**Hand-over note: pruning shears for orchard and vineyard crews**

I visited a distributor who supplies growers and keen gardeners. He wants one-handed bypass pruning shears under his own label, 50,000 a year. They belong in the middle of the shelf: price matters, but a tool that goes slack or rusts in one season comes back to him.

**Cutting**
- Most cuts are green shoots up to 10 mm, hundreds an hour. For these the open handles may measure at most 140 mm over their ends.
- Branches up to 20 mm must also fit. For those, users accept up to 170 mm.
- Crews also snip soft steel tying wire up to 1.5 mm.
- A normal squeeze is 200 N and a strong one 300 N. Nothing may bend, wherever the hand sits on the grips.
- Users complain of a jolt in the wrist at the end of each cut.

**Carrying**
- The shears go shut into the distributor's existing belt holster: 250 mm long, 75 mm wide and 26 mm deep inside.
- They may weigh at most 320 g.
- The thumb of the cutting hand must lock and free them. Locked, no edge or point may show.

**Upkeep**
- Users must be able to take up wear at the pivot finely, with ordinary hand tools. The setting must not drift in work.
- The cutting blade must come off for replacement.

**Surroundings**
- Rain, sap, soil, frost and summer sun. Users wear wet gloves, and the tool often spends the night in a damp holster.

**Our means**
We have milling, turning, grinding, presswork, heat treatment, plastics moulding and an assembly line. Regular suppliers do forging, die casting, sintering, cold heading, rubber, dip coating, plating, anodising, springs and standard parts.

The designer's answer:

Coordinates: the pivot is the z axis, the blades slide on z = 0, and +z is the nut's side.

**What the hand gives and the wood asks**

I take the hand's force 125 mm from the pivot. A strong squeeze is then 300 N × 0.125 m = 37.5 N m. This torque sizes the handles, the blade's fixing and the stops. Wire is cut close to the pivot, so it loads the pivot most.

**1. Two openings, because one can't serve both cuts**

- The blade's edge has a radius of 44 mm and the hook's inner curve one of 54.3 mm. With a stroke of 32.5°, a 10 mm shoot sits 37 mm from the pivot and the handles measure about 128 mm over their ends.
- If that were the only opening, a 20 mm branch would sit 59 mm out, where 300 N gives 37.5 / 0.059 = 640 N.
- Opening 10° further brings the branch in to 44 mm and gives 37.5 / 0.044 = 850 N. The handles then measure 151 mm, too wide for everyday cuts.
- So the catch offers both openings.

**2. Aluminium handles, steel cutting edges**

- The two grip cores are each about 145 mm² in section and 115 mm long. They weigh 92 g in aluminium and 260 g in steel, which would leave 60 g for everything else.
- Die-cast aluminium yields at roughly 150 MPa, so the handles are forged. The blade handle is 6061-T6, with a yield of 240 MPa.
- At the foot of the hook handle's milled wall I estimate 231 MPa, and 231 × 155 / 125 = 286 MPa with the force at the very end of the grip. So this handle is 7075-T73, which yields at about 390 MPa; it costs more.
- Both milled walls have a 3 mm foot radius. A forged 3 mm fillet eases the hook handle's crotch.
- An aluminium hook edge would soon be chewed up. A 3 mm counter blade of stainless 420 at 50 HRC is riveted to the hook.

**3. A blade that comes off but doesn't rock**

- The blade is 3 mm stainless 420 at 54 HRC, with a 22° bevel. Carbon steel would rust in a damp holster.
- Riveting the blade would prevent its replacement. It sits on the pivot bush and three pressed 3 mm dowel pins, and the stack keeps it there.
- Two pins are 11 mm from the pivot and one 33 mm. Their holes have 0.03 and 0.1 mm of play, so all three take up the torque at nearly the same angle. The outer pin then carries 37,500 × 33 / (33² + 2 × 11²) = 930 N, or 130 MPa in shear.
- A notch of 1.6 mm radius, 20 mm from the pivot, takes the wire. There 300 N gives 37.5 / 0.0202 = 1,860 N. Soft 1.5 mm wire needs about 1.77 mm² × 300 MPa = 530 N.

**4. Edges that rub only where they cross**

Two flat faces would part as soon as a branch pushed between them. The counter blade's face is ground to lean up to 0.15 mm into the blade's path near the tip, so the edges press together at the crossing point.

**5. A pivot set in 0.025 mm steps**

- A plain bolt with a friction nut could be turned by the rubbing hubs. Here the bolt's 6.2 mm square neck sits in a broached hole in the hook handle, so bolt, nut and hook turn together.
- The journal is 7.97 mm and runs in a bought 8 mm flanged composite bush. Cutting wire loads it with 1,860 + 300 = 2,160 N, or 2,160 / (8 × 7.5) = 36 MPa on the bush.
- The nut has 20 teeth on an M6 × 0.5 thread: 0.5 / 20 = 0.025 mm a tooth. Coarse M6 × 1 would give 0.05 mm.
- A toothed segment, clamped by a slotted screw, holds the setting. The nut takes a 14 mm spanner.

**6. One thumb catch for the lock and both openings**

- A loop at the handle ends would need the other hand. The catch turns on the blade handle and meets a tooth on a steel lock plate. Two 3 mm dowel pins fix the plate to the hook handle, and it clears the nut's spigot, so the catch's load doesn't reach the nut.
- In the middle, its step holds the small opening. Pushed 18° forward, its nose passes 3° beyond dead centre and locks the tool. Pulled 34° back, it clears the tooth for the large opening.
- A sprung ball, pressed with 11 N, drops into a dimple at each setting.
- At the large opening, a heel on the blade meets a face milled behind the hook handle's neck.
- Locked, the hook must hide the blade's point. With the point 4 mm further along the edge, its rounded end would show by an estimated 0.8 mm once all play is taken up, and 0.1 mm of wear at the catch, 10 mm from the pivot, would add 0.1 × 71 / 10 = 0.7 mm. Drawn back by those 4 mm, it lies 2.5 mm nearer the pivot, but toward the mouth, where it would show, it gains only about 1.8 mm of cover. That leaves 1.8 − 0.8 − 0.7 = 0.3 mm. A larger hook tip would be blunter among twigs. The price is that the hook's last 3 mm don't cut.

**7. A return spring that stays on its pegs**

A bought double volute spring is 58 mm long when free, about 48 mm at the large opening and 20 mm shut. It always presses on both forged pegs, with 7 to 27 N at 0.7 N/mm.

**8. A soft end to the stroke**

A nitrile bumper stands 2 mm proud, 22.4 mm from the pivot, and works over the last 5°. Then two milled faces butt, so the rubber never takes the whole squeeze.

**9. Grips for wet gloves**

A soft TPE skin covers each grip, and a short hard TPU sleeve guards its upper edge. Both are about 1.5 mm thick. Dipping would coat part of the return spring's seats, so both are moulded on.

**How each family is made**

- **Handles:** 100,000 forgings a year justify dies. They need 3° of draft, a flat parting, and stock on the pads. Seats, stops and holes are machined, then the handles are tumbled and anodised.
- **Blade and counter blade:** blanked, drilled, hardened, then ground on faces, bores and edges.
- **Lock plate and segment:** each blanked from flat steel; the plate is hardened for its tooth.
- **Nut and catch:** sintered, with teeth, pad and peg along the pressing direction. The nut is tapped and the catch hardened.
- **Bolt and shoulder screws:** cold headed, threads rolled, hardened. The bolt's journal is ground.
- **Nickel:** nut, catch, lock plate, segment, bolt and shoulder screws are chemically nickel plated, 0.01 mm thick. The sintered ones have their pores sealed first, and the hardened ones are baked afterwards against hydrogen cracks. To leave room for the layer, the journal is ground to 7.95 mm, and the plated threads get 0.04 mm more play on the pitch diameter.
- **Rivets:** cold headed in soft stainless steel.
- **Bumper:** compression moulded.
- **Detent spring:** coiled from stainless wire.
- **Bought:** volute spring, bush, dowel pins of hardened stainless steel, and detent ball.

**Order of assembly**

1. Mould sleeve and skin onto each finished handle.
2. Rivet the counter blade to the hook handle, and press in the lock plate's two pins.
3. Press bush, pins and bumper into the blade handle. The pins end 0.3 mm under the sliding face.
4. Lay the blade on bush and pins, and grease it.
5. Add the hook half and push the bolt through from behind.
6. Set the lock plate on its pins, and turn the nut until the hubs just slide and the edges rub.
7. Mesh the segment and tighten its screw.
8. Fit detent spring, ball, catch and catch screw.
9. Squeeze the volute spring onto its pegs.

**Check against the brief**

- **10 mm shoots, 140 mm over the handles:** met, about 128 mm.
- **20 mm branches, 170 mm:** met for room, 151 mm. It asks for a large hand. The cutting force is to be tested.
- **1.5 mm wire:** to be tested.
- **300 N without bending:** to be tested, also with all of it at the very end of the grips. There the estimate for the hook handle leaves 390 − 286 = 104 MPa; 6061-T6 would pass its yield. The blade handle is 6061-T6, and I have no stress to show for it: it has to be worked out before release, with the force at its grip's end, 153 mm from the pivot. So has fatigue in both handles, at hundreds of cuts an hour.
- **Jolt:** to be tested.
- **Holster, 250 × 75 × 26 mm:** met. The length is under 230 mm, the width about 66 mm and the thickness 23.0 mm (z = −10.3 to 12.7).
- **320 g:** met by estimate, 270 to 290 g; to be weighed.
- **Thumb lock:** one thumb catch does both, but its reach and push in wet gloves are to be tested. Missed for strength: two hands may damage the catch's screw, as told below.
- **Nothing showing when locked:** met for the edge, which the hook covers from 30° of the 32.5° stroke; the last 2.5° allow 10 × 2.5 × π / 180 = 0.44 mm of play and wear at the catch. Not shown for the point: I estimate about 0.3 mm of cover after 0.1 mm of wear at the catch. A further 0.3 × 10 / 71 = 0.04 mm of wear would use that up. The cover is to be checked on worn samples; if it runs out, the point must be drawn back further.
- **Pivot adjustment:** met, 0.025 mm a step with spanner and screwdriver. Drift is to be tested.
- **Replaceable blade:** met, after taking off the volute spring, catch, segment, nut, lock plate and bolt. The counter blade is riveted and isn't a user's spare.
- **Weather:** to be tested, as is the grips' hold in wet gloves; the pivot has no seals. Blackened steel would need oil and would rust in a damp holster, so those pieces are nickel plated. Only the dowel pins are stainless instead, as a layer would eat up their 0.03 mm of play.
- **Price:** not costed. The pieces have to be priced before release, and the distributor asked what he can pay.

A trade-off and a danger remain. Away from the crossing point, the lean can leave more than 0.05 mm between the blades. And pulling the grips apart against the catch at the small opening may damage its screw from about 110 N. The same screw carries the lock, so it must be thicker. How hard two hands pull has to be measured first. Then the blade handle has to be worked out with the thicker screw, as the screw's hole already lies only 2.5 mm from the milled wall.

The model below still lacks the thicker screw, and I won't release it for tooling until that is in.

design.py (build123d, millimetres) builds the pieces and their assembly, and ends with product, the parts list, where each made piece names the folder of its shop programs. Its other words: bodies: what moves as one, the first standing still; joins: how the copies of a body hold; joints: a tree, each at 0 in the pose drawn; after: joints that move first; holds_by: the pair that keeps a setting, or hand, or load; stops: copies that meet at the end of a range; followers: pushed along until they touch; springs: their two ends; order: each copy with the way it comes from, and how far; show: about six seconds of the product at work; stands: false if it is held, hung or bolted down; set: formed after fitting; bends: pressed aside as the other moves; yearly: how many are made in a year; spec: the ratings, loads, sizes and flows of such a product.

FILE: design.py
"""Bypass pruning shears. Pieces lie flat: the pivot is the z axis, the blades slide on z = 0, and +z is the nut's side."""
from functools import cache
from math import asin, cos, degrees, radians, sin, sqrt, tan

from build123d import *


def polar(radius, angle):
    return radius * cos(radians(angle)), radius * sin(radians(angle))


# Outlines are belts: circles (x, y, r) joined anticlockwise by tangents; a negative r is a hollow.

# Stroke, in degrees from the small opening
SHUT, WIDE = 32.5, 10  # the hook covers the blade's edge from 30 to SHUT
CATCH_ON, CATCH_OFF = 18, 34  # the catch's swing to lock, 3 past dead centre, and back to the large opening

# Stack along the pivot
STEEL = 3  # blade and counter blade
FRONT, BACK = 7.2, -7  # the hook handle's milled pads, and the blade handle's spot face
HOOK_FACE, SEAT_FACE = 7, -10.3  # forged faces round those
CHEEK, BLADE_FACE = 6, -8  # forged faces of the blade handle's neck
PLATE_T, SEGMENT_T, CATCH_T = 1.9, 1.52, 2
END_PLAY = 0.01  # set by the nut, in steps of 0.025

# Forged handles
DRAFT, SKIM = 3, 1.1  # SKIM: stock on the pads
JAW_EDGE, NECK_EDGE = 1.5, 2.5
HUB = (0, -0.8, 15.2)
HOOK_TIP, HOOK_BACK = (-17.3, 69.4, 2), [(16, 38, 47), (-35.2, -6.8, -20.3)]
CROTCH = (5.8, -18.6, -3)  # a forged fillet between hub and neck
HOOK = [HUB, CROTCH, (13, -16.8, 3.5), (17, -2.5, 3.5), (0.3, 0.6, 15.2), (-1, 30.5, -14.3), (32.5, 48.5, -51.9),
        HOOK_TIP, *HOOK_BACK]
HOOK_NECK = [(10, -8, 3), (11.7, -17.8, 3), (14.8, -24.8, 3), (22.5, -29.6, -3.5), (30.2, -28.3, 3), (34.6, -16, 3), (11, 3.7, 4)]
BLADE_NECK = [(-16.2, -6.8, 3), (-28.7, -20.4, 3), (-20.4, -38, 3), (-13.9, -33.6, -3.5), (-10.4, -26.8, 3), (-9.3, -7, 3)]
PINS = [(14.5, 29.6), polar(11, 155), polar(11, -25)]  # the two beside the pivot
SEAT_HUB = (0, 0, 15)
SEAT = [SEAT_HUB, (-21.2, 1.2, -6), (-18.5, -11, 4), (-8, -23, 3.5), (-0.5, -19.6, -3.8), (0, -0.7, 15),
        (*PINS[0], 4.5), (-9, 28, -14)]  # carries the blade
WALL_R = 16.8  # the blade handle's wall round the hook's hub
BLADE_WALL, HOOK_WALL = (185, 265), (255, 325)  # the arcs of both handles' milled walls, which run out straight
FOOT_R = 3.048  # the cutter's corner rounds the foot of both walls
NUT_PAD, SEGMENT_PAD = (0, 0, 12.3), (18, -12.5, 6.4)  # under the lock plate
SPOT_FACE_D, BOSS_R, BOSS_TOP = 15.875, 5.1, 7.3  # under the bush's flange and the catch

# Closing stop: the bumper gives a quarter of its length, then two milled faces butt
BUTT_ANGLE, BUTT_SPAN, BUTT_MILL = 261.5, (19.2, 33), 6.35  # the blade handle's face lies on this ray, the hook handle's SHUT further on
BUTT_RIB, BUTT_RIB_H = [(23, 3 - SKIM, 3), (27, 3 - SKIM, 3)], 4  # forged on the hook handle's shoulder, along its ray
NICK_AT, NICK_FLOOR = polar(16.5, BUTT_ANGLE + 5), -0.6  # the same cutter nicks the bumper's boss to clear the crotch
BUMPER_AT, BUMPER_ANGLE = polar(22.4, BUTT_ANGLE), BUTT_ANGLE + 90
BUMPER_BOSS_D, BUMPER_HEAD = 11, (8, 2, 0.2)  # heads: diameter, height, height of the rim
POCKET_D, POCKET_L = 8.5, 6
STEM_D, RIBS, RIB_R, RIBS_D = 7, 6, 0.7, 9  # the bumper's ribs grip the pocket, and leave room to swell and a way for air

# Opening stop: a heel on the blade meets a face that is milled behind the hook handle's neck
HEEL_ANGLE, HEEL_FROM, HEEL_TO, HEEL_R = -12, 16.5, 22, 1.5  # the heel's face lies on this ray, the hook handle's WIDE further back
HEEL_ROOM, SEAT_MILL = 0.3, 15.875  # over the heel, and the cutter that clears it

# Grips: rungs (outer x, y, inner x, y, height in front, height behind, fullness)
BLADE_RUNGS = [(-26.3, -12.2, -16, -21, 7.2, 9.2, 6), (-31.5, -17.2, -16.4, -24.5, 7.2, 9.2, 6), (-36, -21.7, -16.6, -28, 7.2, 9.2, 6),
               (-37.3, -27, -16.6, -31.5, 7.2, 9.2, 6), (-34.6, -34, -16.6, -36, 7.2, 9.2, 6), (-31.4, -42, -16.3, -42, 7.2, 9, 6),
               (-31.1, -50, -15.8, -50, 7.3, 8.6, 4.5), (-33, -58, -15.9, -58, 7.4, 8.1, 3.4), (-34.1, -66, -16.9, -66, 7.4, 7.6, 2.8),
               (-34.9, -74, -18.5, -74, 7.3, 7.3, 2.8), (-37.5, -82, -20.5, -82, 7.1, 7.1, 2.8), (-38.5, -89, -22.9, -90, 7, 7, 2.8),
               (-39.4, -96, -25.5, -98, 6.8, 6.8, 2.8), (-42.8, -103, -28.5, -106, 6.6, 6.6, 2.8), (-46.1, -110, -31.9, -114, 6.4, 6.4, 2.8),
               (-48, -118, -35.5, -122, 6.2, 6.2, 2.8), (-50.5, -125, -40.3, -130, 5.9, 5.9, 2.8), (-53.6, -130, -44.7, -135.7, 5.6, 5.6, 2.6),
               (-56.5, -133.3, -48.6, -139.5, 5.3, 5.3, 2.5), (-58.2, -135.4, -51.2, -141.7, 5, 5, 2.4)]
HOOK_RUNGS = [(30.3, -7.6, 22, -18, 8.3, 8.3, 6), (35.3, -11.3, 24, -21.5, 8.3, 8.3, 6), (40.2, -14.3, 25.1, -25, 8.3, 8.3, 6),
              (43.7, -18.7, 25.5, -28.5, 8.3, 8.3, 6), (42.5, -25.5, 25.5, -32.5, 8.3, 8.3, 6), (40.9, -33, 25.6, -37.5, 8.3, 8.3, 6),
              (41.2, -41, 26.6, -44, 8.2, 8.2, 4.5), (43.4, -48, 28.6, -52, 8.1, 8.1, 3.4), (48.3, -58, 32.8, -62, 7.9, 7.9, 2.8),
              (53.6, -70, 37.8, -74, 7.7, 7.7, 2.8), (58, -82, 41.9, -86, 7.5, 7.5, 2.8), (61.5, -94, 45.3, -98, 7.3, 7.3, 2.8),
              (64.3, -107, 47.8, -110, 7, 7, 2.8), (66.1, -119, 49.4, -121, 6.8, 6.8, 2.8), (67.3, -128, 50.4, -129, 6.6, 6.6, 2.8),
              (68, -134, 51.2, -134.5, 6.4, 6.4, 2.8), (68.3, -138.2, 52.2, -138.4, 6.3, 6.3, 2.8)]
GRIP_END = 5  # length of the domed ends
COAT = 1.5  # a short hard sleeve guards the edge of a soft skin; both are moulded on instead of dipped
BLADE_END, HOOK_END = (-55, -143.2), (60.3, -143.3)
STEADY_D, STEADY_L = 2.5, 5.5  # hole in each grip's end, where a pin steadies the handle in the skin's mould
BLADE_COLLAR = [((-16.8, -39), (-30.3, -16.3)), ((-16, -52), (-34.4, -20))]  # the lines at which sleeve and skin begin
HOOK_COLLAR = [((34.3, -11), (25.5, -32.5)), ((39.8, -14.3), (27, -45))]

# Blades
EDGE = (36.9, 28, 44)
EDGE_BEVEL = (104, 85, -0.05, -22)  # start and arc round the edge's centre, land, angle; it lies behind
NOTCH = (-6.3, 19.2, 1.6)  # cuts wire
SPINE, SPINE_ANGLE = 17, -5
POINT = (18.1, 66.4, 1.3)  # far enough back to lie under the hook when locked, with play and 0.1 of wear at the catch
ANVIL, ANVIL_BEVEL = (35.6, 50, -54.3), (156, 56, 1.2, 60)  # the counter blade's inner curve
COUNTER_HUB = (-0.7, 1, 14.5)  # clears the foot of the hook handle's wall
BLADE_HUB = [(*PINS[1], 4), (0, 0, 13.5), (*PINS[2], 4)]  # clears the foot of the blade handle's wall
COUNTER = [COUNTER_HUB, (7.5, 4.3, 10), (1.5, 2, 14.4), (-0.5, 30, -13.5), ANVIL, HOOK_TIP, *HOOK_BACK]
SET, SET_FROM, SET_TO = 0.15, 17, 74  # its face is ground hollow and leans into the blade's path, so the edges rub where they cross
HUB_RIVETS = [polar(9.5, 45), polar(9.5, 225)]  # under the lock plate
RIVETS = [(-21.8, 25.6), (-26.8, 46.6), *HUB_RIVETS]
RIVET_TAIL = 4.5  # set flush in the hook
RIVET_D, RIVET_HEAD, RIVET_SUNK = 3, 5.2, 0.1  # the head lies under the sliding face
PIN_D, PIN_L, PIN_SUNK = 3, 10, 0.3  # ISO 8734, pressed to a gauge on the seat so that it ends under the sliding face
PIN_SEAT = PIN_D - 0.03  # reamed, in the handle
PIN_HOLES = [3.1, 3.03, 3.03]  # in the blade; the play grows with the radius, so that all three pins bear at once
PLATE_PINS = [polar(9.5, 135), polar(9.5, 315)]  # fix the lock plate to the hook handle
PLATE_PIN_L, PLATE_PIN_HOLE, PLATE_PIN_ROOM = 8, 3.1, 3.5  # the holes in the plate, and the room in the counter blade

# Pivot
BUSH_BORE, BUSH_D, BUSH_L, FLANGE_D, FLANGE_T = 8, 10, 7.5, 15, 1  # ISO 3547 flanged bush
BLADE_BORE = BUSH_D + 0.06  # the bush's free end is oversize
JOURNAL_D, JOURNAL_END, BOLT_HEAD = 7.97, 2.6, (14, 2.2, 1.2)  # runs through the bush and the counter blade's ground bore
BOLT_SEAT = BACK - FLANGE_T - END_PLAY
SQUARE, SQUARE_R, SQUARE_END, SQUARE_HOLE = 6.2, 1, 6, 6.3  # the neck that keys the bolt in the hook handle
BOLT_M, BOLT_PITCH, BOLT_END = 6, 0.5, 12.4  # metric fine M6 x 0.5
BOLT_BLANK, THREAD_START = BOLT_M - 0.65 * BOLT_PITCH, SQUARE_END + 1.5 * BOLT_PITCH
TEETH, TOOTH_TIP, TOOTH_ROOT, TOOTH_R = 20, 11.2, 9.2, 0.7
NUT_FLANGE, NUT_H, NUT_D, NUT_TOP_D, NUT_DOME, NUT_MOUTH, NUT_AF = 1.5, 3.6, 17.4, 9.4, 0.8, 6.8, 14  # 14 mm spanner
SPIGOT_D, SPIGOT_L = 9.2, 1.7  # under the nut: lengthens its thread

# Lock plate, segment and catch
SEGMENT_R, SEGMENT_ANGLE, MESH_PLAY = 21.1, -35, 0.1
SEGMENT_AT = polar(SEGMENT_R, SEGMENT_ANGLE)
SEGMENT_TAIL = [(10.7, 5.1, 0.6), (14.5, 4.2, 1.6), (SEGMENT_R, 0, 4.4), (24.9, 1.5, 0.9)]  # one side, along the ray through its screw
SEGMENT_HOLE = 5.5  # lets it be pushed into mesh before the screw is tightened
TOOTH = [(-9.3, -9.2, 1.3), (-8.5, -8.7, 1.7), (-5.6, -11.7, -2.2)]  # rests on the catch's step when open, on its nose when locked
RIM = (*polar(6.4, 208), 8)  # as high as the tooth, so that the catch's nose can't drop into the tooth's path
PLATE = [(0, 0, 13), RIM, *TOOTH, (*SEGMENT_PAD[:2], 5.4)]
PLATE_HOLE = SPIGOT_D + 0.5  # clears the spigot, so that the pins take the tooth's load
CATCH_AT = (-13.3, -16.7)
CATCH_STEP, CATCH_NOSE = [(4.5, 4.8, 1.2), (3.4, 7.9, -1.5)], [(-1.3, 11.2, 0.8), (-2.2, 9.3, 1.9)]  # about its screw, at which both aim the load
CATCH_FLANK = (-CATCH_AT[0], -CATCH_AT[1], -14.7)  # clears the tooth's sweep
CATCH_TAIL = (-12.4, -6.3)
CATCH = [(0, 0, 5), *CATCH_STEP, CATCH_FLANK, *CATCH_NOSE, (*CATCH_TAIL, 4)]
THUMB = [(*CATCH_TAIL, 3), (-7.3, -4.9, 2.2), (-9.4, -4.2, 3.9), (-9.7, -2.1, 2.2)]
THUMB_WALL, THUMB_CROWN, THUMB_LAND = 1.2, 1.2, 0.2  # the crown ends in a narrow land
STOP_R, STOP_ANGLE, STOP_D, STOP_END = 7, 140, 2.6, 4.6  # peg under the catch
SLOT_W, SLOT_FLOOR = 3.175, 4.1  # the peg's track
SLOT_SLACK = degrees((SLOT_W - STOP_D) / 2 / STOP_R)
SLOT_ARC = (STOP_ANGLE - CATCH_ON + SLOT_SLACK, STOP_ANGLE + CATCH_OFF - SLOT_SLACK)
CATCH_PLAY = 0.3  # over its boss; the detent's spring takes it up
CATCH_Z = BOSS_TOP + CATCH_PLAY
SCREW_HEAD, SCREW_SLOT = (8, 2.1, 0.8), 1.2
SHOULDER_D, SHOULDER_L, SHOULDER_HOLE = 5, CATCH_PLAY + CATCH_T, 5.1
SCREW_M, SCREW_PITCH, SCREW_L, TAP_DEPTH, DRILL_DEPTH = 4, 0.7, 7.5, 9, 11  # ISO metric M4, tightened to 0.8 N m
RELIEF_D, RELIEF_L = 4.1, 1  # clears the thread's run-out, so that the shoulder seats

# Detent: a sprung ball under the catch drops into a dimple at each of its three settings
DETENT_R, DETENT_ANGLE, DETENT_HOLE, BALL_D, BALL_BOSS_R = 5.5, 210, 3.1, 3, 3.4
DIMPLE_D, DIMPLE_DEPTH, DIMPLE_SLOPE = 3.4, 0.8, 30  # the dimples meet, so the ball finds no rest between them
COIL_D, COIL_WIRE, COIL_TURNS, COIL_L, COIL_FREE = 2.8, 0.5, 10, 9, 11.5  # 11 N as fitted
DETENT_AT = tuple(Vector(CATCH_AT) + Vector(polar(DETENT_R, DETENT_ANGLE)))[:2]
BALL_LIFT = DIMPLE_D / 2 * tan(radians(DIMPLE_SLOPE)) + BALL_D / 2 * (1 - 1 / cos(radians(DIMPLE_SLOPE)))
BALL_Z = CATCH_Z + BALL_LIFT - BALL_D / 2
COIL_Z = BALL_Z - sqrt((BALL_D / 2) ** 2 - (COIL_D / 2 - COIL_WIRE) ** 2) - COIL_L

# Double volute spring, wound from strip by a spring maker
SPRING_FROM, SPRING_ANGLE, SPRING_L = (-16.3, -36.9), 4.4, 41.6
SPRING_TO = tuple(Vector(SPRING_FROM) + Vector(polar(SPRING_L, SPRING_ANGLE)))[:2]
SPRING_D, SPRING_TURNS, TURN_STEP = 11, 7, 0.44
STRIP_W, SPRING_FREE = 6, 58
TURN_WALL = TURN_STEP + 0.02  # 0.3 strip and the gap to the next turn, drawn as one
PEG_SEAT_D, PEG_D, PEG_TIP_D, PEG_L = 6, 3.8, 2.4, 4

UP = (Align.CENTER, Align.CENTER, Align.MIN)
DOWN = (Align.CENTER, Align.CENTER, Align.MAX)


def belt(circles):
    """The face inside a taut belt round the circles."""
    runs = []
    for (x0, y0, r0), (x1, y1, r1) in zip(circles, circles[1:] + circles[:1]):
        gap = Vector(x1 - x0, y1 - y0)
        way = gap.normalized().rotate(Axis.Z, degrees(asin((r0 - r1) / gap.length)))
        out = way.rotate(Axis.Z, -90)
        runs.append((Vector(x0, y0) + out * r0, Vector(x1, y1) + out * r1, way))
    edges = []
    for (a, b, way), (c, _, _) in zip(runs, runs[1:] + runs[:1]):
        edges += [Edge.make_line(a, b), Edge.make_tangent_arc(b, way, c)]
    return Face(Wire(edges))


def mound(outline, height, edge, draft=DRAFT):
    """A drafted body with a rounded rim that stands on z = 0, or hangs from it."""
    with BuildPart() as body:
        extrude(outline, abs(height), taper=draft)
        fillet(body.faces().sort_by(Axis.Z)[-1].edges(), edge)
    return body.part if height > 0 else body.part.mirror(Plane.XY)


def pad(outline, face, top):
    """A forged pad that rises from a face to its milled top and the stock on that."""
    return Pos(0, 0, face) * mound(outline, top - face + SKIM, 1, draft=7)


def turned(profile):
    """A body of revolution about z from corners (r, z)."""
    with BuildPart() as body:
        with BuildSketch(Plane.XZ):
            Polygon(*profile, align=None)
        revolve()
    return body.part


def drilled(diameter, depth, point=118):
    """A blind hole, down from z = 0."""
    r = diameter / 2
    return turned([(0, 2), (r, 2), (r, -depth), (0, -depth - r / tan(radians(point / 2)))])


def domed(diameter, height, rim):
    """A round head that bears on z = 0."""
    with BuildPart() as head:
        with BuildSketch(Plane.XZ):
            with BuildLine():
                Polyline((0, height), (0, 0), (diameter / 2, 0), (diameter / 2, rim))
                TangentArc((0, height), (diameter / 2, rim), tangent=(1, 0))
            make_face()
        revolve()
    return head.part


def pointing(at, angle):
    """Lays a piece's z axis in the parting plane."""
    return Location(at) * Rot(0, 0, angle) * Rot(0, 90, 0)


def crown(middle, half, height, fullness):
    """Half a grip section: a superellipse that leans in from the parting."""
    points = []
    for angle in range(0, 181, 15):
        u, v = polar(1, angle)
        r = (abs(u) ** fullness + abs(v) ** fullness) ** (-1 / fullness)
        points.append(middle + half * r * u * (1 - 0.06 * r * v * abs(height) / half.length) + Vector(0, 0, height * r * v))
    return Edge.make_spline(points, parameters=list(range(len(points))))


def refined(rungs):
    """Puts a rung between each two, on a smooth curve."""
    padded = [[2 * p - q for p, q in zip(*rungs[:2])], *rungs, [2 * q - p for p, q in zip(*rungs[-2:])]]
    between = [[(9 * (q + r) - p - s) / 16 for p, q, r, s in zip(*padded[k:k + 4])] for k in range(len(rungs) - 1)]
    return [rung for pair in zip(rungs, between) for rung in pair] + rungs[-1:]


def grip(rungs, depth=0):
    """The grip's body, or what lies depth under its surface."""
    rungs, rows = refined(rungs), []
    for k, (*ends, front, back, fullness) in enumerate(rungs):
        before, after = rungs[max(k - 1, 0)], rungs[min(k + 1, len(rungs) - 1)]
        a, b = Vector(ends[:2]), Vector(ends[2:])
        normals = [(Vector(after[i:i + 2]) - Vector(before[i:i + 2])).normalized().cross(Vector(0, 0, 1)) for i in (0, 2)]
        inward = depth if normals[0].dot(b - a) > 0 else -depth
        a, b = a + normals[0] * inward, b - normals[1] * inward
        rows.append(((a + b) / 2, (b - a) / 2, front - depth, back - depth, fullness))
    middle, half, front, back, fullness = rows[-1]
    onward = (middle - rows[-2][0]).normalized() * (GRIP_END - depth)
    for size, reach in (polar(1, angle) for angle in (15, 30, 45, 60, 73, 84)):
        rows.append((middle + onward * reach, half * size, front * size, back * size, fullness))
    return Solid.make_loft([Wire([crown(m, h, f, n), crown(m, h, -b, n)]) for m, h, f, b, n in rows])


def steady_hole(end):
    return pointing(end, -90) * drilled(STEADY_D, STEADY_L)


def beyond(line, depth=170):
    """The drafted room to the left of a line across a grip, which is toward its end."""
    a, b = Vector(line[0]), Vector(line[1])
    with BuildPart() as room:
        with BuildSketch(Plane(a, x_dir=b - a, z_dir=(0, 0, 1))):
            Rectangle(2 * depth, depth, align=(Align.CENTER, Align.MIN))
        extrude(amount=12, taper=2)
        mirror(about=Plane.XY)
    return room.part


def spring_peg():
    """A seat for the spring's end turn, and a tapered peg on which it rocks."""
    seat, foot = PEG_SEAT_D / 2, PEG_D / 2
    return turned([(0, -5), (seat + 0.5, -5), (seat, -0.1), (foot, 0.02), (PEG_TIP_D / 2, PEG_L - 0.5), (0, PEG_L)])


def screw_hole():
    """M4, blind, down from z = 0."""
    relief, major, core = RELIEF_D / 2, SCREW_M / 2, (SCREW_M - SCREW_PITCH) / 2
    return turned([(0, 1), (relief, 1), (relief, -RELIEF_L), (major, -RELIEF_L), (major, -TAP_DEPTH), (core, -TAP_DEPTH),
                   (core, -DRILL_DEPTH), (0, -DRILL_DEPTH - 0.6)])


def seat_room(radius, arc, height, reach=120):
    """What the cutter takes off inside a wall round the pivot, above a seat at z = 0 or below it."""
    corners = [(0, 0), polar(reach, arc[1] + 90), polar(reach, arc[0] - 90)]
    return Pos(0, 0, height) * mound(belt([(*at, radius) for at in corners]), -height, FOOT_R, draft=0)


def butt_face(angle, side):
    """What the cutter takes off on one side of a ray from the pivot."""
    start, end = BUTT_SPAN
    with BuildPart() as cut:
        with BuildSketch(Plane.XY.rotated((0, 0, angle))):
            with Locations(((start + end) / 2, side * BUTT_MILL / 2)):
                SlotCenterToCenter(end - start, BUTT_MILL)
        extrude(amount=FRONT, both=True)
    return cut.part


def bevel(circle, start, arc, land, angle):
    """What the wheel takes off along a circular edge. The face rises from z = land; a negative angle falls."""
    x, y, radius = circle
    edge, slope = Vector(abs(radius), land), Vector(polar(1, 180 - angle if radius > 0 else angle))
    near, far = edge - slope * 0.04, edge + slope * (STEEL + 0.5) / abs(slope.Y)
    outside = edge.X + (1 if radius > 0 else -1)
    with BuildPart() as cut:
        with BuildSketch(Plane.XZ):
            Polygon(near, far, (outside, far.Y), (outside, near.Y), align=None)
        revolve(revolution_arc=arc)
    return Location((x, y), start) * cut.part

@cache
def hook_forging():
    with BuildPart() as forging:
        add(mound(belt(HOOK_NECK), HOOK_FACE, NECK_EDGE))
        add(Rot(0, 0, BUTT_ANGLE + SHUT) * mound(belt(BUTT_RIB), BUTT_RIB_H, JAW_EDGE))
        mirror(about=Plane.XY)
        add(mound(belt(HOOK), HOOK_FACE, JAW_EDGE))
        add([Pos(x, y) * pad(Face(Wire.make_circle(r)), HOOK_FACE, FRONT) for x, y, r in (NUT_PAD, SEGMENT_PAD)])
        add(grip(HOOK_RUNGS, COAT))
        add(pointing(SPRING_TO, SPRING_ANGLE + 180) * spring_peg())
    return forging.part


@cache
def make_hook_handle():
    with BuildPart() as handle:
        add(hook_forging())
        split(bisect_by=Plane.XY.offset(FRONT), keep=Keep.BOTTOM)
        add(Pos(0, 0, STEEL) * seat_room(SPINE, HOOK_WALL, -15), mode=Mode.SUBTRACT)  # seat of the counter blade
        with BuildSketch(Plane.XY.offset(HEEL_ROOM).rotated((0, 0, HEEL_ANGLE - WIDE))):  # its straight wall stops the blade's heel
            with Locations((HEEL_TO / 2, SEAT_MILL / 2)):
                SlotCenterToCenter(HEEL_TO, SEAT_MILL)
        extrude(amount=-15, mode=Mode.SUBTRACT)
        add(butt_face(BUTT_ANGLE + SHUT, -1), mode=Mode.SUBTRACT)
        with BuildSketch():
            RectangleRounded(SQUARE_HOLE, SQUARE_HOLE, SQUARE_R)
        extrude(amount=FRONT, mode=Mode.SUBTRACT)
        with Locations(*[(*at, FRONT) for at in RIVETS]):
            CounterSinkHole(RIVET_D / 2, RIVET_TAIL / 2 + FRONT - HOOK_FACE, counter_sink_angle=90)
        add([Pos(*SEGMENT_AT, FRONT) * screw_hole(), steady_hole(HOOK_END)], mode=Mode.SUBTRACT)
        with Locations(*PLATE_PINS):
            Hole(PIN_SEAT / 2)
    return handle.part

@cache
def blade_forging():
    boss = BUMPER_BOSS_D / 2
    with BuildPart() as forging:
        add(mound(belt(BLADE_NECK), CHEEK, NECK_EDGE))
        add(mound(belt(BLADE_NECK), BLADE_FACE, NECK_EDGE))
        add(mound(belt(SEAT), SEAT_FACE, JAW_EDGE))
        add(pad(belt([(*CATCH_AT, BOSS_R), (*DETENT_AT, BALL_BOSS_R)]), CHEEK - 1, BOSS_TOP))
        add(pointing(BUMPER_AT, BUMPER_ANGLE) * turned([(0, -7), (boss + 0.3, -7), (boss, 0), (boss - 0.7, SKIM - 0.4), (0, SKIM)]))
        add(grip(BLADE_RUNGS, COAT))
        add(pointing(SPRING_FROM, SPRING_ANGLE) * spring_peg())
    return forging.part


@cache
def make_blade_handle():
    with BuildPart() as handle:
        add(blade_forging())
        split(bisect_by=Plane.XY.offset(BOSS_TOP), keep=Keep.BOTTOM)
        add(Pos(0, 0, -STEEL) * seat_room(WALL_R, BLADE_WALL, 15), mode=Mode.SUBTRACT)  # seat of the blade
        with Locations(Pos(0, 0, BACK) * Rot(180, 0, 0)):  # the countersink clears the bend of the bush's flange
            CounterSinkHole(BUSH_D / 2, BUSH_D / 2 + FLANGE_T, counter_sink_angle=90)
            Cylinder(SPOT_FACE_D / 2, BACK - SEAT_FACE, align=UP, mode=Mode.SUBTRACT)
        with Locations(*PINS):
            Hole(PIN_SEAT / 2)
        add(Pos(*CATCH_AT, BOSS_TOP) * screw_hole(), mode=Mode.SUBTRACT)
        with BuildSketch(Plane.XY.offset(SLOT_FLOOR)):
            with BuildLine():
                track = CenterArc(CATCH_AT, STOP_R, SLOT_ARC[0], SLOT_ARC[1] - SLOT_ARC[0])
            SlotArc(track, SLOT_W)
        extrude(amount=5, mode=Mode.SUBTRACT)
        add(Pos(*DETENT_AT, BOSS_TOP) * drilled(DETENT_HOLE, BOSS_TOP - COIL_Z, 140), mode=Mode.SUBTRACT)
        add(butt_face(BUTT_ANGLE, 1), mode=Mode.SUBTRACT)
        with Locations((*NICK_AT, NICK_FLOOR)):
            Cylinder(BUTT_MILL / 2, BOSS_TOP - NICK_FLOOR, align=UP, mode=Mode.SUBTRACT)
        add([pointing(BUMPER_AT, BUMPER_ANGLE) * drilled(POCKET_D, POCKET_L), steady_hole(BLADE_END)], mode=Mode.SUBTRACT)
    return handle.part


def grip_body(rungs, collar):
    return grip(rungs) & beyond(collar[0])


def before_skin(collar):
    return beyond(collar[1][::-1])


def sleeve_body(rungs, collar):
    """The sleeve with the handle's room still filled."""
    return grip_body(rungs, collar) & before_skin(collar)


def sleeve(rungs, collar, handle):
    with BuildPart() as layer:
        add(sleeve_body(rungs, collar))
        add(handle, mode=Mode.SUBTRACT)
    return layer.part


def skin(rungs, collar, end):
    with BuildPart() as layer:
        add(grip(rungs))
        add(before_skin(collar), mode=Mode.SUBTRACT)
        add(grip(rungs, COAT), mode=Mode.SUBTRACT)
        add(steady_hole(end), mode=Mode.SUBTRACT)
    return layer.part


def make_hook_sleeve():
    return sleeve(HOOK_RUNGS, HOOK_COLLAR, make_hook_handle())


def make_blade_sleeve():
    return sleeve(BLADE_RUNGS, BLADE_COLLAR, make_blade_handle())


def make_hook_skin():
    return skin(HOOK_RUNGS, HOOK_COLLAR, HOOK_END)


def make_blade_skin():
    return skin(BLADE_RUNGS, BLADE_COLLAR, BLADE_END)


def on_spine(along, radius):
    return (*tuple(Vector(SPINE - radius, along).rotate(Axis.Z, SPINE_ANGLE))[:2], radius)


def on_heel(along, radius):
    return (*tuple(Vector(along, radius).rotate(Axis.Z, HEEL_ANGLE))[:2], radius)


HEEL = [on_heel(HEEL_FROM, -HEEL_R), on_heel(HEEL_TO, HEEL_R), on_spine(4, -HEEL_R)]
BLADE = [*BLADE_HUB, *HEEL, POINT, EDGE, (-5.3, 22.2, 1.5), (*NOTCH[:2], -NOTCH[2]), (-5.2, 16, 1.5)]


def make_blade():
    with BuildPart() as blade:
        extrude(belt(BLADE), -STEEL)
        add(bevel(EDGE, *EDGE_BEVEL), mode=Mode.SUBTRACT)
        Hole(BLADE_BORE / 2)
        for at, diameter in zip(PINS, PIN_HOLES):
            with Locations(at):
                Hole(diameter / 2)
    return blade.part


def make_counter_blade():
    with BuildPart() as counter:
        extrude(Pos(0, 0, -SET) * belt(COUNTER), SET + STEEL)
        add(turned([(0, 0), (SET_FROM, 0), (SET_TO, -SET), (SET_TO, -1), (0, -1)]), mode=Mode.SUBTRACT)
        add(bevel(ANVIL, *ANVIL_BEVEL), mode=Mode.SUBTRACT)
        Hole(BUSH_BORE / 2)
        with Locations(*[Pos(*at, -SET) * Rot(180, 0, 0) for at in RIVETS]):
            CounterSinkHole(RIVET_D / 2, RIVET_HEAD / 2 + RIVET_SUNK + SET, counter_sink_angle=90)
        with Locations(*PLATE_PINS):
            Hole(PLATE_PIN_ROOM / 2)
    return counter.part


def make_rivet():
    shank, head, tail = RIVET_D / 2, RIVET_HEAD / 2, RIVET_TAIL / 2
    length = HOOK_FACE - RIVET_SUNK
    return turned([(0, 0), (head, 0), (shank, head - shank), (shank, length - tail + shank), (tail, length), (0, length)])


def make_pin(length=PIN_L):
    with BuildPart() as pin:
        Cylinder(PIN_D / 2, length, align=UP)
        chamfer(pin.edges().filter_by(GeomType.CIRCLE), 0.2)
    return pin.part


def make_bush():
    with BuildPart() as bush:
        with Locations((0, 0, FLANGE_T)):
            Cylinder(BUSH_D / 2, BUSH_L, align=DOWN)
        chamfer(bush.edges().sort_by(Axis.Z)[0], 0.6, 0.22, reference=bush.faces().filter_by(GeomType.CYLINDER)[0])
        Cylinder(FLANGE_D / 2, FLANGE_T, align=UP)
        Hole(BUSH_BORE / 2)
        fillet(bush.edges().group_by(Axis.Z)[-1].sort_by(SortBy.RADIUS)[0], 0.9 * FLANGE_T)
        with Locations((0, -FLANGE_D / 2, 0)):  # the joint of the rolled strip
            Box(0.18, FLANGE_D, 3 * BUSH_L, mode=Mode.SUBTRACT)
    return bush.part


def make_bolt():
    with BuildPart() as bolt:
        add(Location((0, 0, BOLT_SEAT), (180, 0, 0)) * domed(*BOLT_HEAD))
        with Locations((0, 0, BOLT_SEAT)):
            Cylinder(JOURNAL_D / 2, JOURNAL_END - BOLT_SEAT, align=UP)
            Cylinder(BOLT_BLANK / 2, BOLT_END - BOLT_SEAT, align=UP)
        with Locations((0, 0, THREAD_START)):
            Cylinder(BOLT_M / 2, BOLT_END - THREAD_START, align=UP)
        with BuildSketch(Plane.XY.offset(JOURNAL_END)):
            RectangleRounded(SQUARE, SQUARE, SQUARE_R)
        extrude(amount=SQUARE_END - JOURNAL_END)
        chamfer(bolt.edges().sort_by(Axis.Z)[-1], 0.6)
    return bolt.part


def toothing(steps, play=0):
    """The nut's tips (even steps) and roots (odd steps); play grows it into the segment's gaps."""
    return [(*polar(TOOTH_ROOT + TOOTH_R, k * 180 / TEETH), play - TOOTH_R) if k % 2 else (*polar(TOOTH_TIP - TOOTH_R, k * 180 / TEETH), play + TOOTH_R) for k in steps]


def nut_boss():
    with BuildSketch() as boss:
        Circle(NUT_D / 2)
        Rectangle(NUT_D + 2, NUT_AF, mode=Mode.INTERSECT)
    return boss.face()


def nut_dome():
    with BuildPart() as dome:
        with BuildSketch(Plane.XZ):
            with BuildLine():
                rim = (NUT_D / 2 + 0.1, NUT_H - NUT_DOME)
                Polyline((NUT_TOP_D / 2, NUT_H), (0, NUT_H), (0, 0), (rim[0], 0), rim)
                RadiusArc((NUT_TOP_D / 2, NUT_H), rim, 20)
            make_face()
        revolve()
    return dome.part


def make_nut():
    with BuildPart() as nut:
        extrude(nut_boss(), NUT_H)
        add(nut_dome(), mode=Mode.INTERSECT)
        extrude(belt(toothing(range(2 * TEETH))), NUT_FLANGE)
        Cylinder(SPIGOT_D / 2, SPIGOT_L, align=DOWN)
        with Locations((0, 0, NUT_H)):
            CounterSinkHole(BOLT_M / 2, NUT_MOUTH / 2, counter_sink_angle=90)
    return nut.part


def make_lock_plate():
    with BuildPart() as plate:
        extrude(belt(PLATE), PLATE_T)
        Hole(PLATE_HOLE / 2)
        with Locations(*PLATE_PINS):
            Hole(PLATE_PIN_HOLE / 2)
        with Locations(SEGMENT_AT):
            Hole(SEGMENT_HOLE / 2)
    return plate.part


SEGMENT = [(x, y, -r) for x, y, r in toothing(range(2, -3, -1), MESH_PLAY)] + [(x, -y, r) for x, y, r in SEGMENT_TAIL] + SEGMENT_TAIL[::-1]


def make_segment():
    with BuildPart() as segment:
        extrude(belt(SEGMENT), SEGMENT_T)
        with Locations((SEGMENT_R, 0)):
            Hole(SEGMENT_HOLE / 2)
    return segment.part


def make_catch():
    with BuildPart() as catch:
        extrude(belt(CATCH), CATCH_T)
        extrude(belt(THUMB), CATCH_T + THUMB_WALL)
        add(Pos(0, 0, CATCH_T + THUMB_WALL) * mound(belt([(x, y, r - THUMB_LAND) for x, y, r in THUMB]), THUMB_CROWN, 1.8, draft=30))
        with Locations(polar(STOP_R, STOP_ANGLE)):
            Cylinder(STOP_D / 2, CATCH_Z - STOP_END, align=DOWN)
        with Locations(*[polar(DETENT_R, DETENT_ANGLE + swing) for swing in (CATCH_ON, 0, -CATCH_OFF)]):
            Cone(DIMPLE_D / 2, DIMPLE_D / 2 - DIMPLE_DEPTH / tan(radians(DIMPLE_SLOPE)), DIMPLE_DEPTH, align=UP, mode=Mode.SUBTRACT)
        Hole(SHOULDER_HOLE / 2)
    return catch.part


def make_screw():
    diameter, height, _ = SCREW_HEAD
    with BuildPart() as screw:
        add(domed(*SCREW_HEAD))
        Cylinder(SHOULDER_D / 2, SHOULDER_L, align=DOWN)
        Cylinder(SCREW_M / 2, SHOULDER_L + SCREW_L, align=DOWN)
        chamfer(screw.edges().sort_by(Axis.Z)[0], 0.4)
        with Locations((0, 0, height / 2)):
            Box(2 * diameter, SCREW_SLOT, height, align=UP, mode=Mode.SUBTRACT)
    return screw.part


def make_ball():
    with BuildPart() as ball:
        Sphere(BALL_D / 2)
    return ball.part


def make_detent_spring():
    with BuildPart() as spring:
        Cylinder(COIL_D / 2, COIL_L, align=UP)
        Hole(COIL_D / 2 - COIL_WIRE)
    return spring.part


def make_bumper():
    """The ribs are drawn free; they are squeezed to the pocket's size."""
    with BuildPart() as bumper:
        add(domed(*BUMPER_HEAD))
        Cylinder(STEM_D / 2, POCKET_L, align=DOWN)
        with PolarLocations(RIBS_D / 2 - RIB_R, RIBS):
            Cone(RIB_R - 0.25, RIB_R, POCKET_L, align=DOWN)
    return bumper.part


def make_spring():
    """Half turns of strip, each smaller than the last, wound from the middle to both ends."""
    climb = (SPRING_L / 2 - STRIP_W / 2) / (2 * SPRING_TURNS - 2)
    with BuildPart() as spring:
        for k in range(2 * SPRING_TURNS):
            r, way = SPRING_D / 2 - k * TURN_STEP / 2, (-1) ** k
            x, top = k % 2 * TURN_STEP / 2, STRIP_W / 2 + (k + 0.5) * climb
            slope = Plane((x, 0, top), z_dir=(way * climb, 0, 2 * r - TURN_WALL))
            with BuildPart() as turn:
                with Locations(Pos(x, 0, 0) * Rot(0, 0, 180 * k)):
                    Cylinder(r, SPRING_L / 2, 180, align=None)
                    Cylinder(r - TURN_WALL, SPRING_L, mode=Mode.SUBTRACT)
                split(bisect_by=slope, keep=Keep.BOTTOM)
                split(bisect_by=slope.offset(-STRIP_W), keep=Keep.TOP)
        mirror(about=Plane.XY)
    return Pos(0, 0, SPRING_L / 2) * spring.part


HELD = Location((0, 0, 143.4), (90, 0, 0))
NUT_Z = FRONT + PLATE_T
NUT_ANGLE = SEGMENT_ANGLE + 3 * 360 / TEETH

if __name__ == "__main__":
    pin, plate_pin, rivet, screw = make_pin(), make_pin(PLATE_PIN_L), make_rivet(), make_screw()
    assembly = Compound(children=[
        HELD * make_blade_handle(),  # Blade handle-1
        HELD * make_blade_sleeve(),  # Blade sleeve-1
        HELD * make_blade_skin(),  # Blade skin-1
        HELD * make_hook_handle(),  # Hook handle-1
        HELD * make_hook_sleeve(),  # Hook sleeve-1
        HELD * make_hook_skin(),  # Hook skin-1
        HELD * make_blade(),  # Blade-1
        HELD * make_counter_blade(),  # Counter blade-1
        *[HELD * Pos(*at, RIVET_SUNK) * rivet for at in RIVETS],  # Rivet
        *[HELD * Pos(*at, -PIN_SUNK - PIN_L) * pin for at in PINS],  # Blade pin
        *[HELD * Pos(*at, NUT_Z - PIN_SUNK - PLATE_PIN_L) * plate_pin for at in PLATE_PINS],  # Plate pin
        HELD * Location((0, 0, BACK), (180, 0, 0)) * make_bush(),  # Pivot bush-1
        HELD * make_bolt(),  # Pivot bolt-1
        HELD * Pos(0, 0, FRONT) * make_lock_plate(),  # Lock plate-1
        HELD * Location((0, 0, NUT_Z), NUT_ANGLE) * make_nut(),  # Toothed nut-1
        HELD * Location((0, 0, NUT_Z), SEGMENT_ANGLE) * make_segment(),  # Segment-1
        HELD * Location((*SEGMENT_AT, NUT_Z + SEGMENT_T), -30) * screw,  # Shoulder screw-1
        HELD * Location((*CATCH_AT, CATCH_Z + CATCH_T), -55) * screw,  # Shoulder screw-2
        HELD * Pos(*DETENT_AT, COIL_Z) * make_detent_spring(),  # Detent spring-1
        HELD * Pos(*DETENT_AT, BALL_Z) * make_ball(),  # Detent ball-1
        HELD * Pos(*CATCH_AT, CATCH_Z) * make_catch(),  # Catch-1
        HELD * pointing(BUMPER_AT, BUMPER_ANGLE) * make_bumper(),  # Bumper-1
        HELD * pointing(SPRING_FROM, SPRING_ANGLE) * make_spring(),  # Volute spring-1
    ])


def held(x, y, z=0):
    return list((HELD * Pos(x, y, z)).position)


def thread(male, d, pitch, at, start, end):
    return {"male": male, "d": d, "pitch": pitch, "from": [*at, start], "to": [*at, end]}


TO_FRONT, TO_BACK, TO_END = [0, -1, 0], [0, 1, 0], [0, 0, -1]
ALUMINIUM = {"material": "aluminium 6061-T6", "finish": "aluminium"}
GREEN = {"material": "TPU", "finish": "#0a7a3c plastic"}
BLACK = {"material": "TPE", "finish": "#33302f rubber"}
STAINLESS = {"material": "stainless steel 420", "finish": "stainless steel"}
RIVET_COPIES = [f"Rivet-{k + 1}" for k in range(len(RIVETS))]

product = {
    "name": "Bypass pruning shears",
    "yearly": 50000,

    "pieces": {
        "Blade handle": {"folder": "blade_handle", **ALUMINIUM, "threads": [thread(False, SCREW_M, SCREW_PITCH, CATCH_AT, BOSS_TOP - RELIEF_L, BOSS_TOP - TAP_DEPTH)]},
        "Hook handle": {"folder": "hook_handle", **ALUMINIUM, "material": "aluminium 7075-T73", "threads": [thread(False, SCREW_M, SCREW_PITCH, SEGMENT_AT, FRONT - RELIEF_L, FRONT - TAP_DEPTH)]},
        "Blade sleeve": {"folder": "blade_sleeve", **GREEN},
        "Hook sleeve": {"folder": "hook_sleeve", **GREEN},
        "Blade skin": {"folder": "blade_skin", **BLACK},
        "Hook skin": {"folder": "hook_skin", **BLACK},
        "Blade": {"folder": "blade", **STAINLESS},
        "Counter blade": {"folder": "counter_blade", **STAINLESS},
        "Rivet": {"folder": "rivet", "material": "stainless steel 304", "finish": "stainless steel", "set": True},
        "Pivot bolt": {"folder": "pivot_bolt", "material": "bolt steel 23MnB4", "finish": "nickel-plated steel",
                       "threads": [thread(True, BOLT_M, BOLT_PITCH, (0, 0), THREAD_START, BOLT_END)]},
        "Toothed nut": {"folder": "toothed_nut", "material": "sintered steel", "finish": "nickel-plated steel",
                        "threads": [thread(False, BOLT_M, BOLT_PITCH, (0, 0), -SPIGOT_L, NUT_H)]},
        "Lock plate": {"folder": "lock_plate", "material": "steel C45", "finish": "nickel-plated steel"},
        "Segment": {"folder": "segment", "material": "steel DC01", "finish": "nickel-plated steel"},
        "Catch": {"folder": "catch", "material": "sintered steel", "finish": "nickel-plated steel"},
        "Shoulder screw": {"folder": "shoulder_screw", "material": "bolt steel 23MnB4", "finish": "nickel-plated steel",
                           "threads": [thread(True, SCREW_M, SCREW_PITCH, (0, 0), -SHOULDER_L - SCREW_PITCH, -SHOULDER_L - SCREW_L)]},
        "Bumper": {"folder": "bumper", "material": "rubber NBR", "finish": "black rubber"},
        "Detent spring": {"folder": "detent_spring", "material": "stainless steel 304", "finish": "stainless steel"},
        "Detent ball": {"bought": f"BALL {BALL_D}"},
        "Blade pin": {"bought": f"hardened dowel pin {PIN_D} m6 x {PIN_L}, stainless steel, ISO 8734", "material": "hardened stainless steel",
                      "finish": "stainless steel", "grams": 0.55},
        "Plate pin": {"bought": f"hardened dowel pin {PIN_D} m6 x {PLATE_PIN_L}, stainless steel, ISO 8734", "material": "hardened stainless steel",
                      "finish": "stainless steel", "grams": 0.44},
        "Pivot bush": {"bought": "flanged composite bush 8 x 10 x 7.5, flange 15", "finish": "tin-plated steel", "grams": 2.3,
                       "material": "mild steel strip with sintered bronze and PTFE lining"},
        "Volute spring": {"bought": f"double volute compression spring for secateurs, {SPRING_D} across, free length {SPRING_FREE}, 0.7 N/mm, 12 N as fitted",
                          "material": "stainless spring steel 301", "finish": "polished stainless steel", "grams": 5},
    },
    "bodies": {
        "blade half": ["Blade handle-1"],
        "hook half": ["Hook handle-1", "Hook sleeve-1", "Hook skin-1", "Counter blade-1", *RIVET_COPIES, "Pivot bolt-1",
                      "Plate pin-1", "Plate pin-2", "Lock plate-1", "Toothed nut-1", "Segment-1", "Shoulder screw-1"],
        "catch": ["Catch-1"],
        "ball": ["Detent ball-1"],
    },
    "joins": [
        *[[f"{side} sleeve-1", f"{side} handle-1", "overmould"] for side in ("Blade", "Hook")],
        *[[f"{side} skin-1", f"{side} sleeve-1", "overmould"] for side in ("Blade", "Hook")],
        *[[copy, piece, "stake"] for copy in RIVET_COPIES for piece in ("Hook handle-1", "Counter blade-1")],
        *[[copy, "Blade handle-1", "press"] for copy in ("Blade pin-1", "Blade pin-2", "Blade pin-3", "Pivot bush-1", "Bumper-1")],
        *[[copy, "Hook handle-1", "press"] for copy in ("Plate pin-1", "Plate pin-2")],
    ],
    "joints": [
        {"name": "squeeze", "type": "hinge", "on": "blade half", "moves": "hook half", "at": held(0, 0), "axis": TO_BACK,
         "range": [-WIDE, SHUT], "after": {"catch": -CATCH_OFF}},  # from 0 to SHUT it also works with the catch at 0
        {"name": "catch", "type": "hinge", "on": "blade half", "moves": "catch", "at": held(*CATCH_AT, CATCH_Z), "axis": TO_BACK,
         "range": [-CATCH_OFF, CATCH_ON], "after": {"squeeze": SHUT}, "holds_by": ["Detent ball-1", "Catch-1"]},
        {"name": "detent", "type": "slide", "on": "blade half", "moves": "ball", "at": held(*DETENT_AT, BALL_Z), "axis": TO_FRONT,
         "range": [-BALL_LIFT, 0]},
    ],
    "followers": [{"joint": "detent", "between": ["Detent ball-1", "Catch-1"], "toward": 1}],
    "stops": [
        {"joint": "squeeze", "at": SHUT, "between": ["Hook handle-1", "Blade handle-1"]},
        {"joint": "squeeze", "at": -WIDE, "between": ["Hook handle-1", "Blade-1"]},
        {"joint": "catch", "at": CATCH_ON, "between": ["Catch-1", "Blade handle-1"]},
        {"joint": "catch", "at": -CATCH_OFF, "between": ["Catch-1", "Blade handle-1"]},
    ],
    "bends": [["Bumper-1", "Hook handle-1"]],
    "springs": [
        {"copy": "Volute spring-1", "from": ["blade half", held(*SPRING_FROM)], "to": ["hook half", held(*SPRING_TO)]},
        {"copy": "Detent spring-1", "from": ["blade half", held(*DETENT_AT, COIL_Z)], "to": ["ball", held(*DETENT_AT, COIL_Z + COIL_L)]},
    ],
    "order": [  # sleeves and skins are moulded in place, not slid on
        {"put": ["Blade handle-1"]},
        {"put": ["Blade sleeve-1"], "from": TO_END, "travel": 140},
        {"put": ["Blade skin-1"], "from": TO_END, "travel": 140},
        {"put": ["Pivot bush-1"], "from": TO_BACK, "travel": 15},
        {"put": ["Blade pin-1", "Blade pin-2", "Blade pin-3"], "from": TO_FRONT, "travel": 20},
        {"put": ["Bumper-1"], "from": [cos(radians(BUMPER_ANGLE)), 0, sin(radians(BUMPER_ANGLE))], "travel": 15},
        {"put": ["Blade-1"], "from": TO_FRONT, "travel": 20},
        {"group": "hook", "steps": [
            {"put": ["Hook handle-1"]},
            {"put": ["Hook sleeve-1"], "from": TO_END, "travel": 140},
            {"put": ["Hook skin-1"], "from": TO_END, "travel": 140},
            {"put": ["Counter blade-1"], "from": TO_BACK, "travel": 20},
            {"put": RIVET_COPIES, "from": TO_BACK, "travel": 20},
            {"put": ["Plate pin-1", "Plate pin-2"], "from": TO_FRONT, "travel": 20}]},
        {"put": ["@hook"], "from": TO_FRONT, "travel": 30},
        {"put": ["Pivot bolt-1"], "from": TO_BACK, "travel": 30},
        {"put": ["Lock plate-1"], "from": TO_FRONT, "travel": 15},
        {"put": ["Toothed nut-1"], "from": TO_FRONT, "travel": 15},
        {"put": ["Segment-1"], "from": TO_FRONT, "travel": 15},
        {"put": ["Shoulder screw-1"], "from": TO_FRONT, "travel": 20},
        {"put": ["Detent spring-1"], "from": TO_FRONT, "travel": 20},
        {"put": ["Detent ball-1"], "from": TO_FRONT, "travel": 15},
        {"put": ["Catch-1"], "from": TO_FRONT, "travel": 15},
        {"put": ["Shoulder screw-2"], "from": TO_FRONT, "travel": 20},
        {"put": ["Volute spring-1"], "from": TO_FRONT, "travel": 25},  # squeezed short by hand to pass its pegs
    ],
    "show": [
        {"move": {"squeeze": SHUT}, "seconds": 0.8},
        {"move": {"squeeze": 0}, "seconds": 0.6},
        {"move": {"squeeze": SHUT}, "seconds": 0.8},
        {"move": {"catch": -CATCH_OFF}, "seconds": 0.6},
        {"move": {"squeeze": -WIDE}, "seconds": 0.9},
        {"move": {"squeeze": SHUT}, "seconds": 1.2},
        {"move": {"catch": CATCH_ON}, "seconds": 0.8},
    ],
    "stands": False,
    "spec": {"size": [None, None, 215], "grams": 270, "loads": [{"joint": "squeeze", "newtons": 300}]},
}
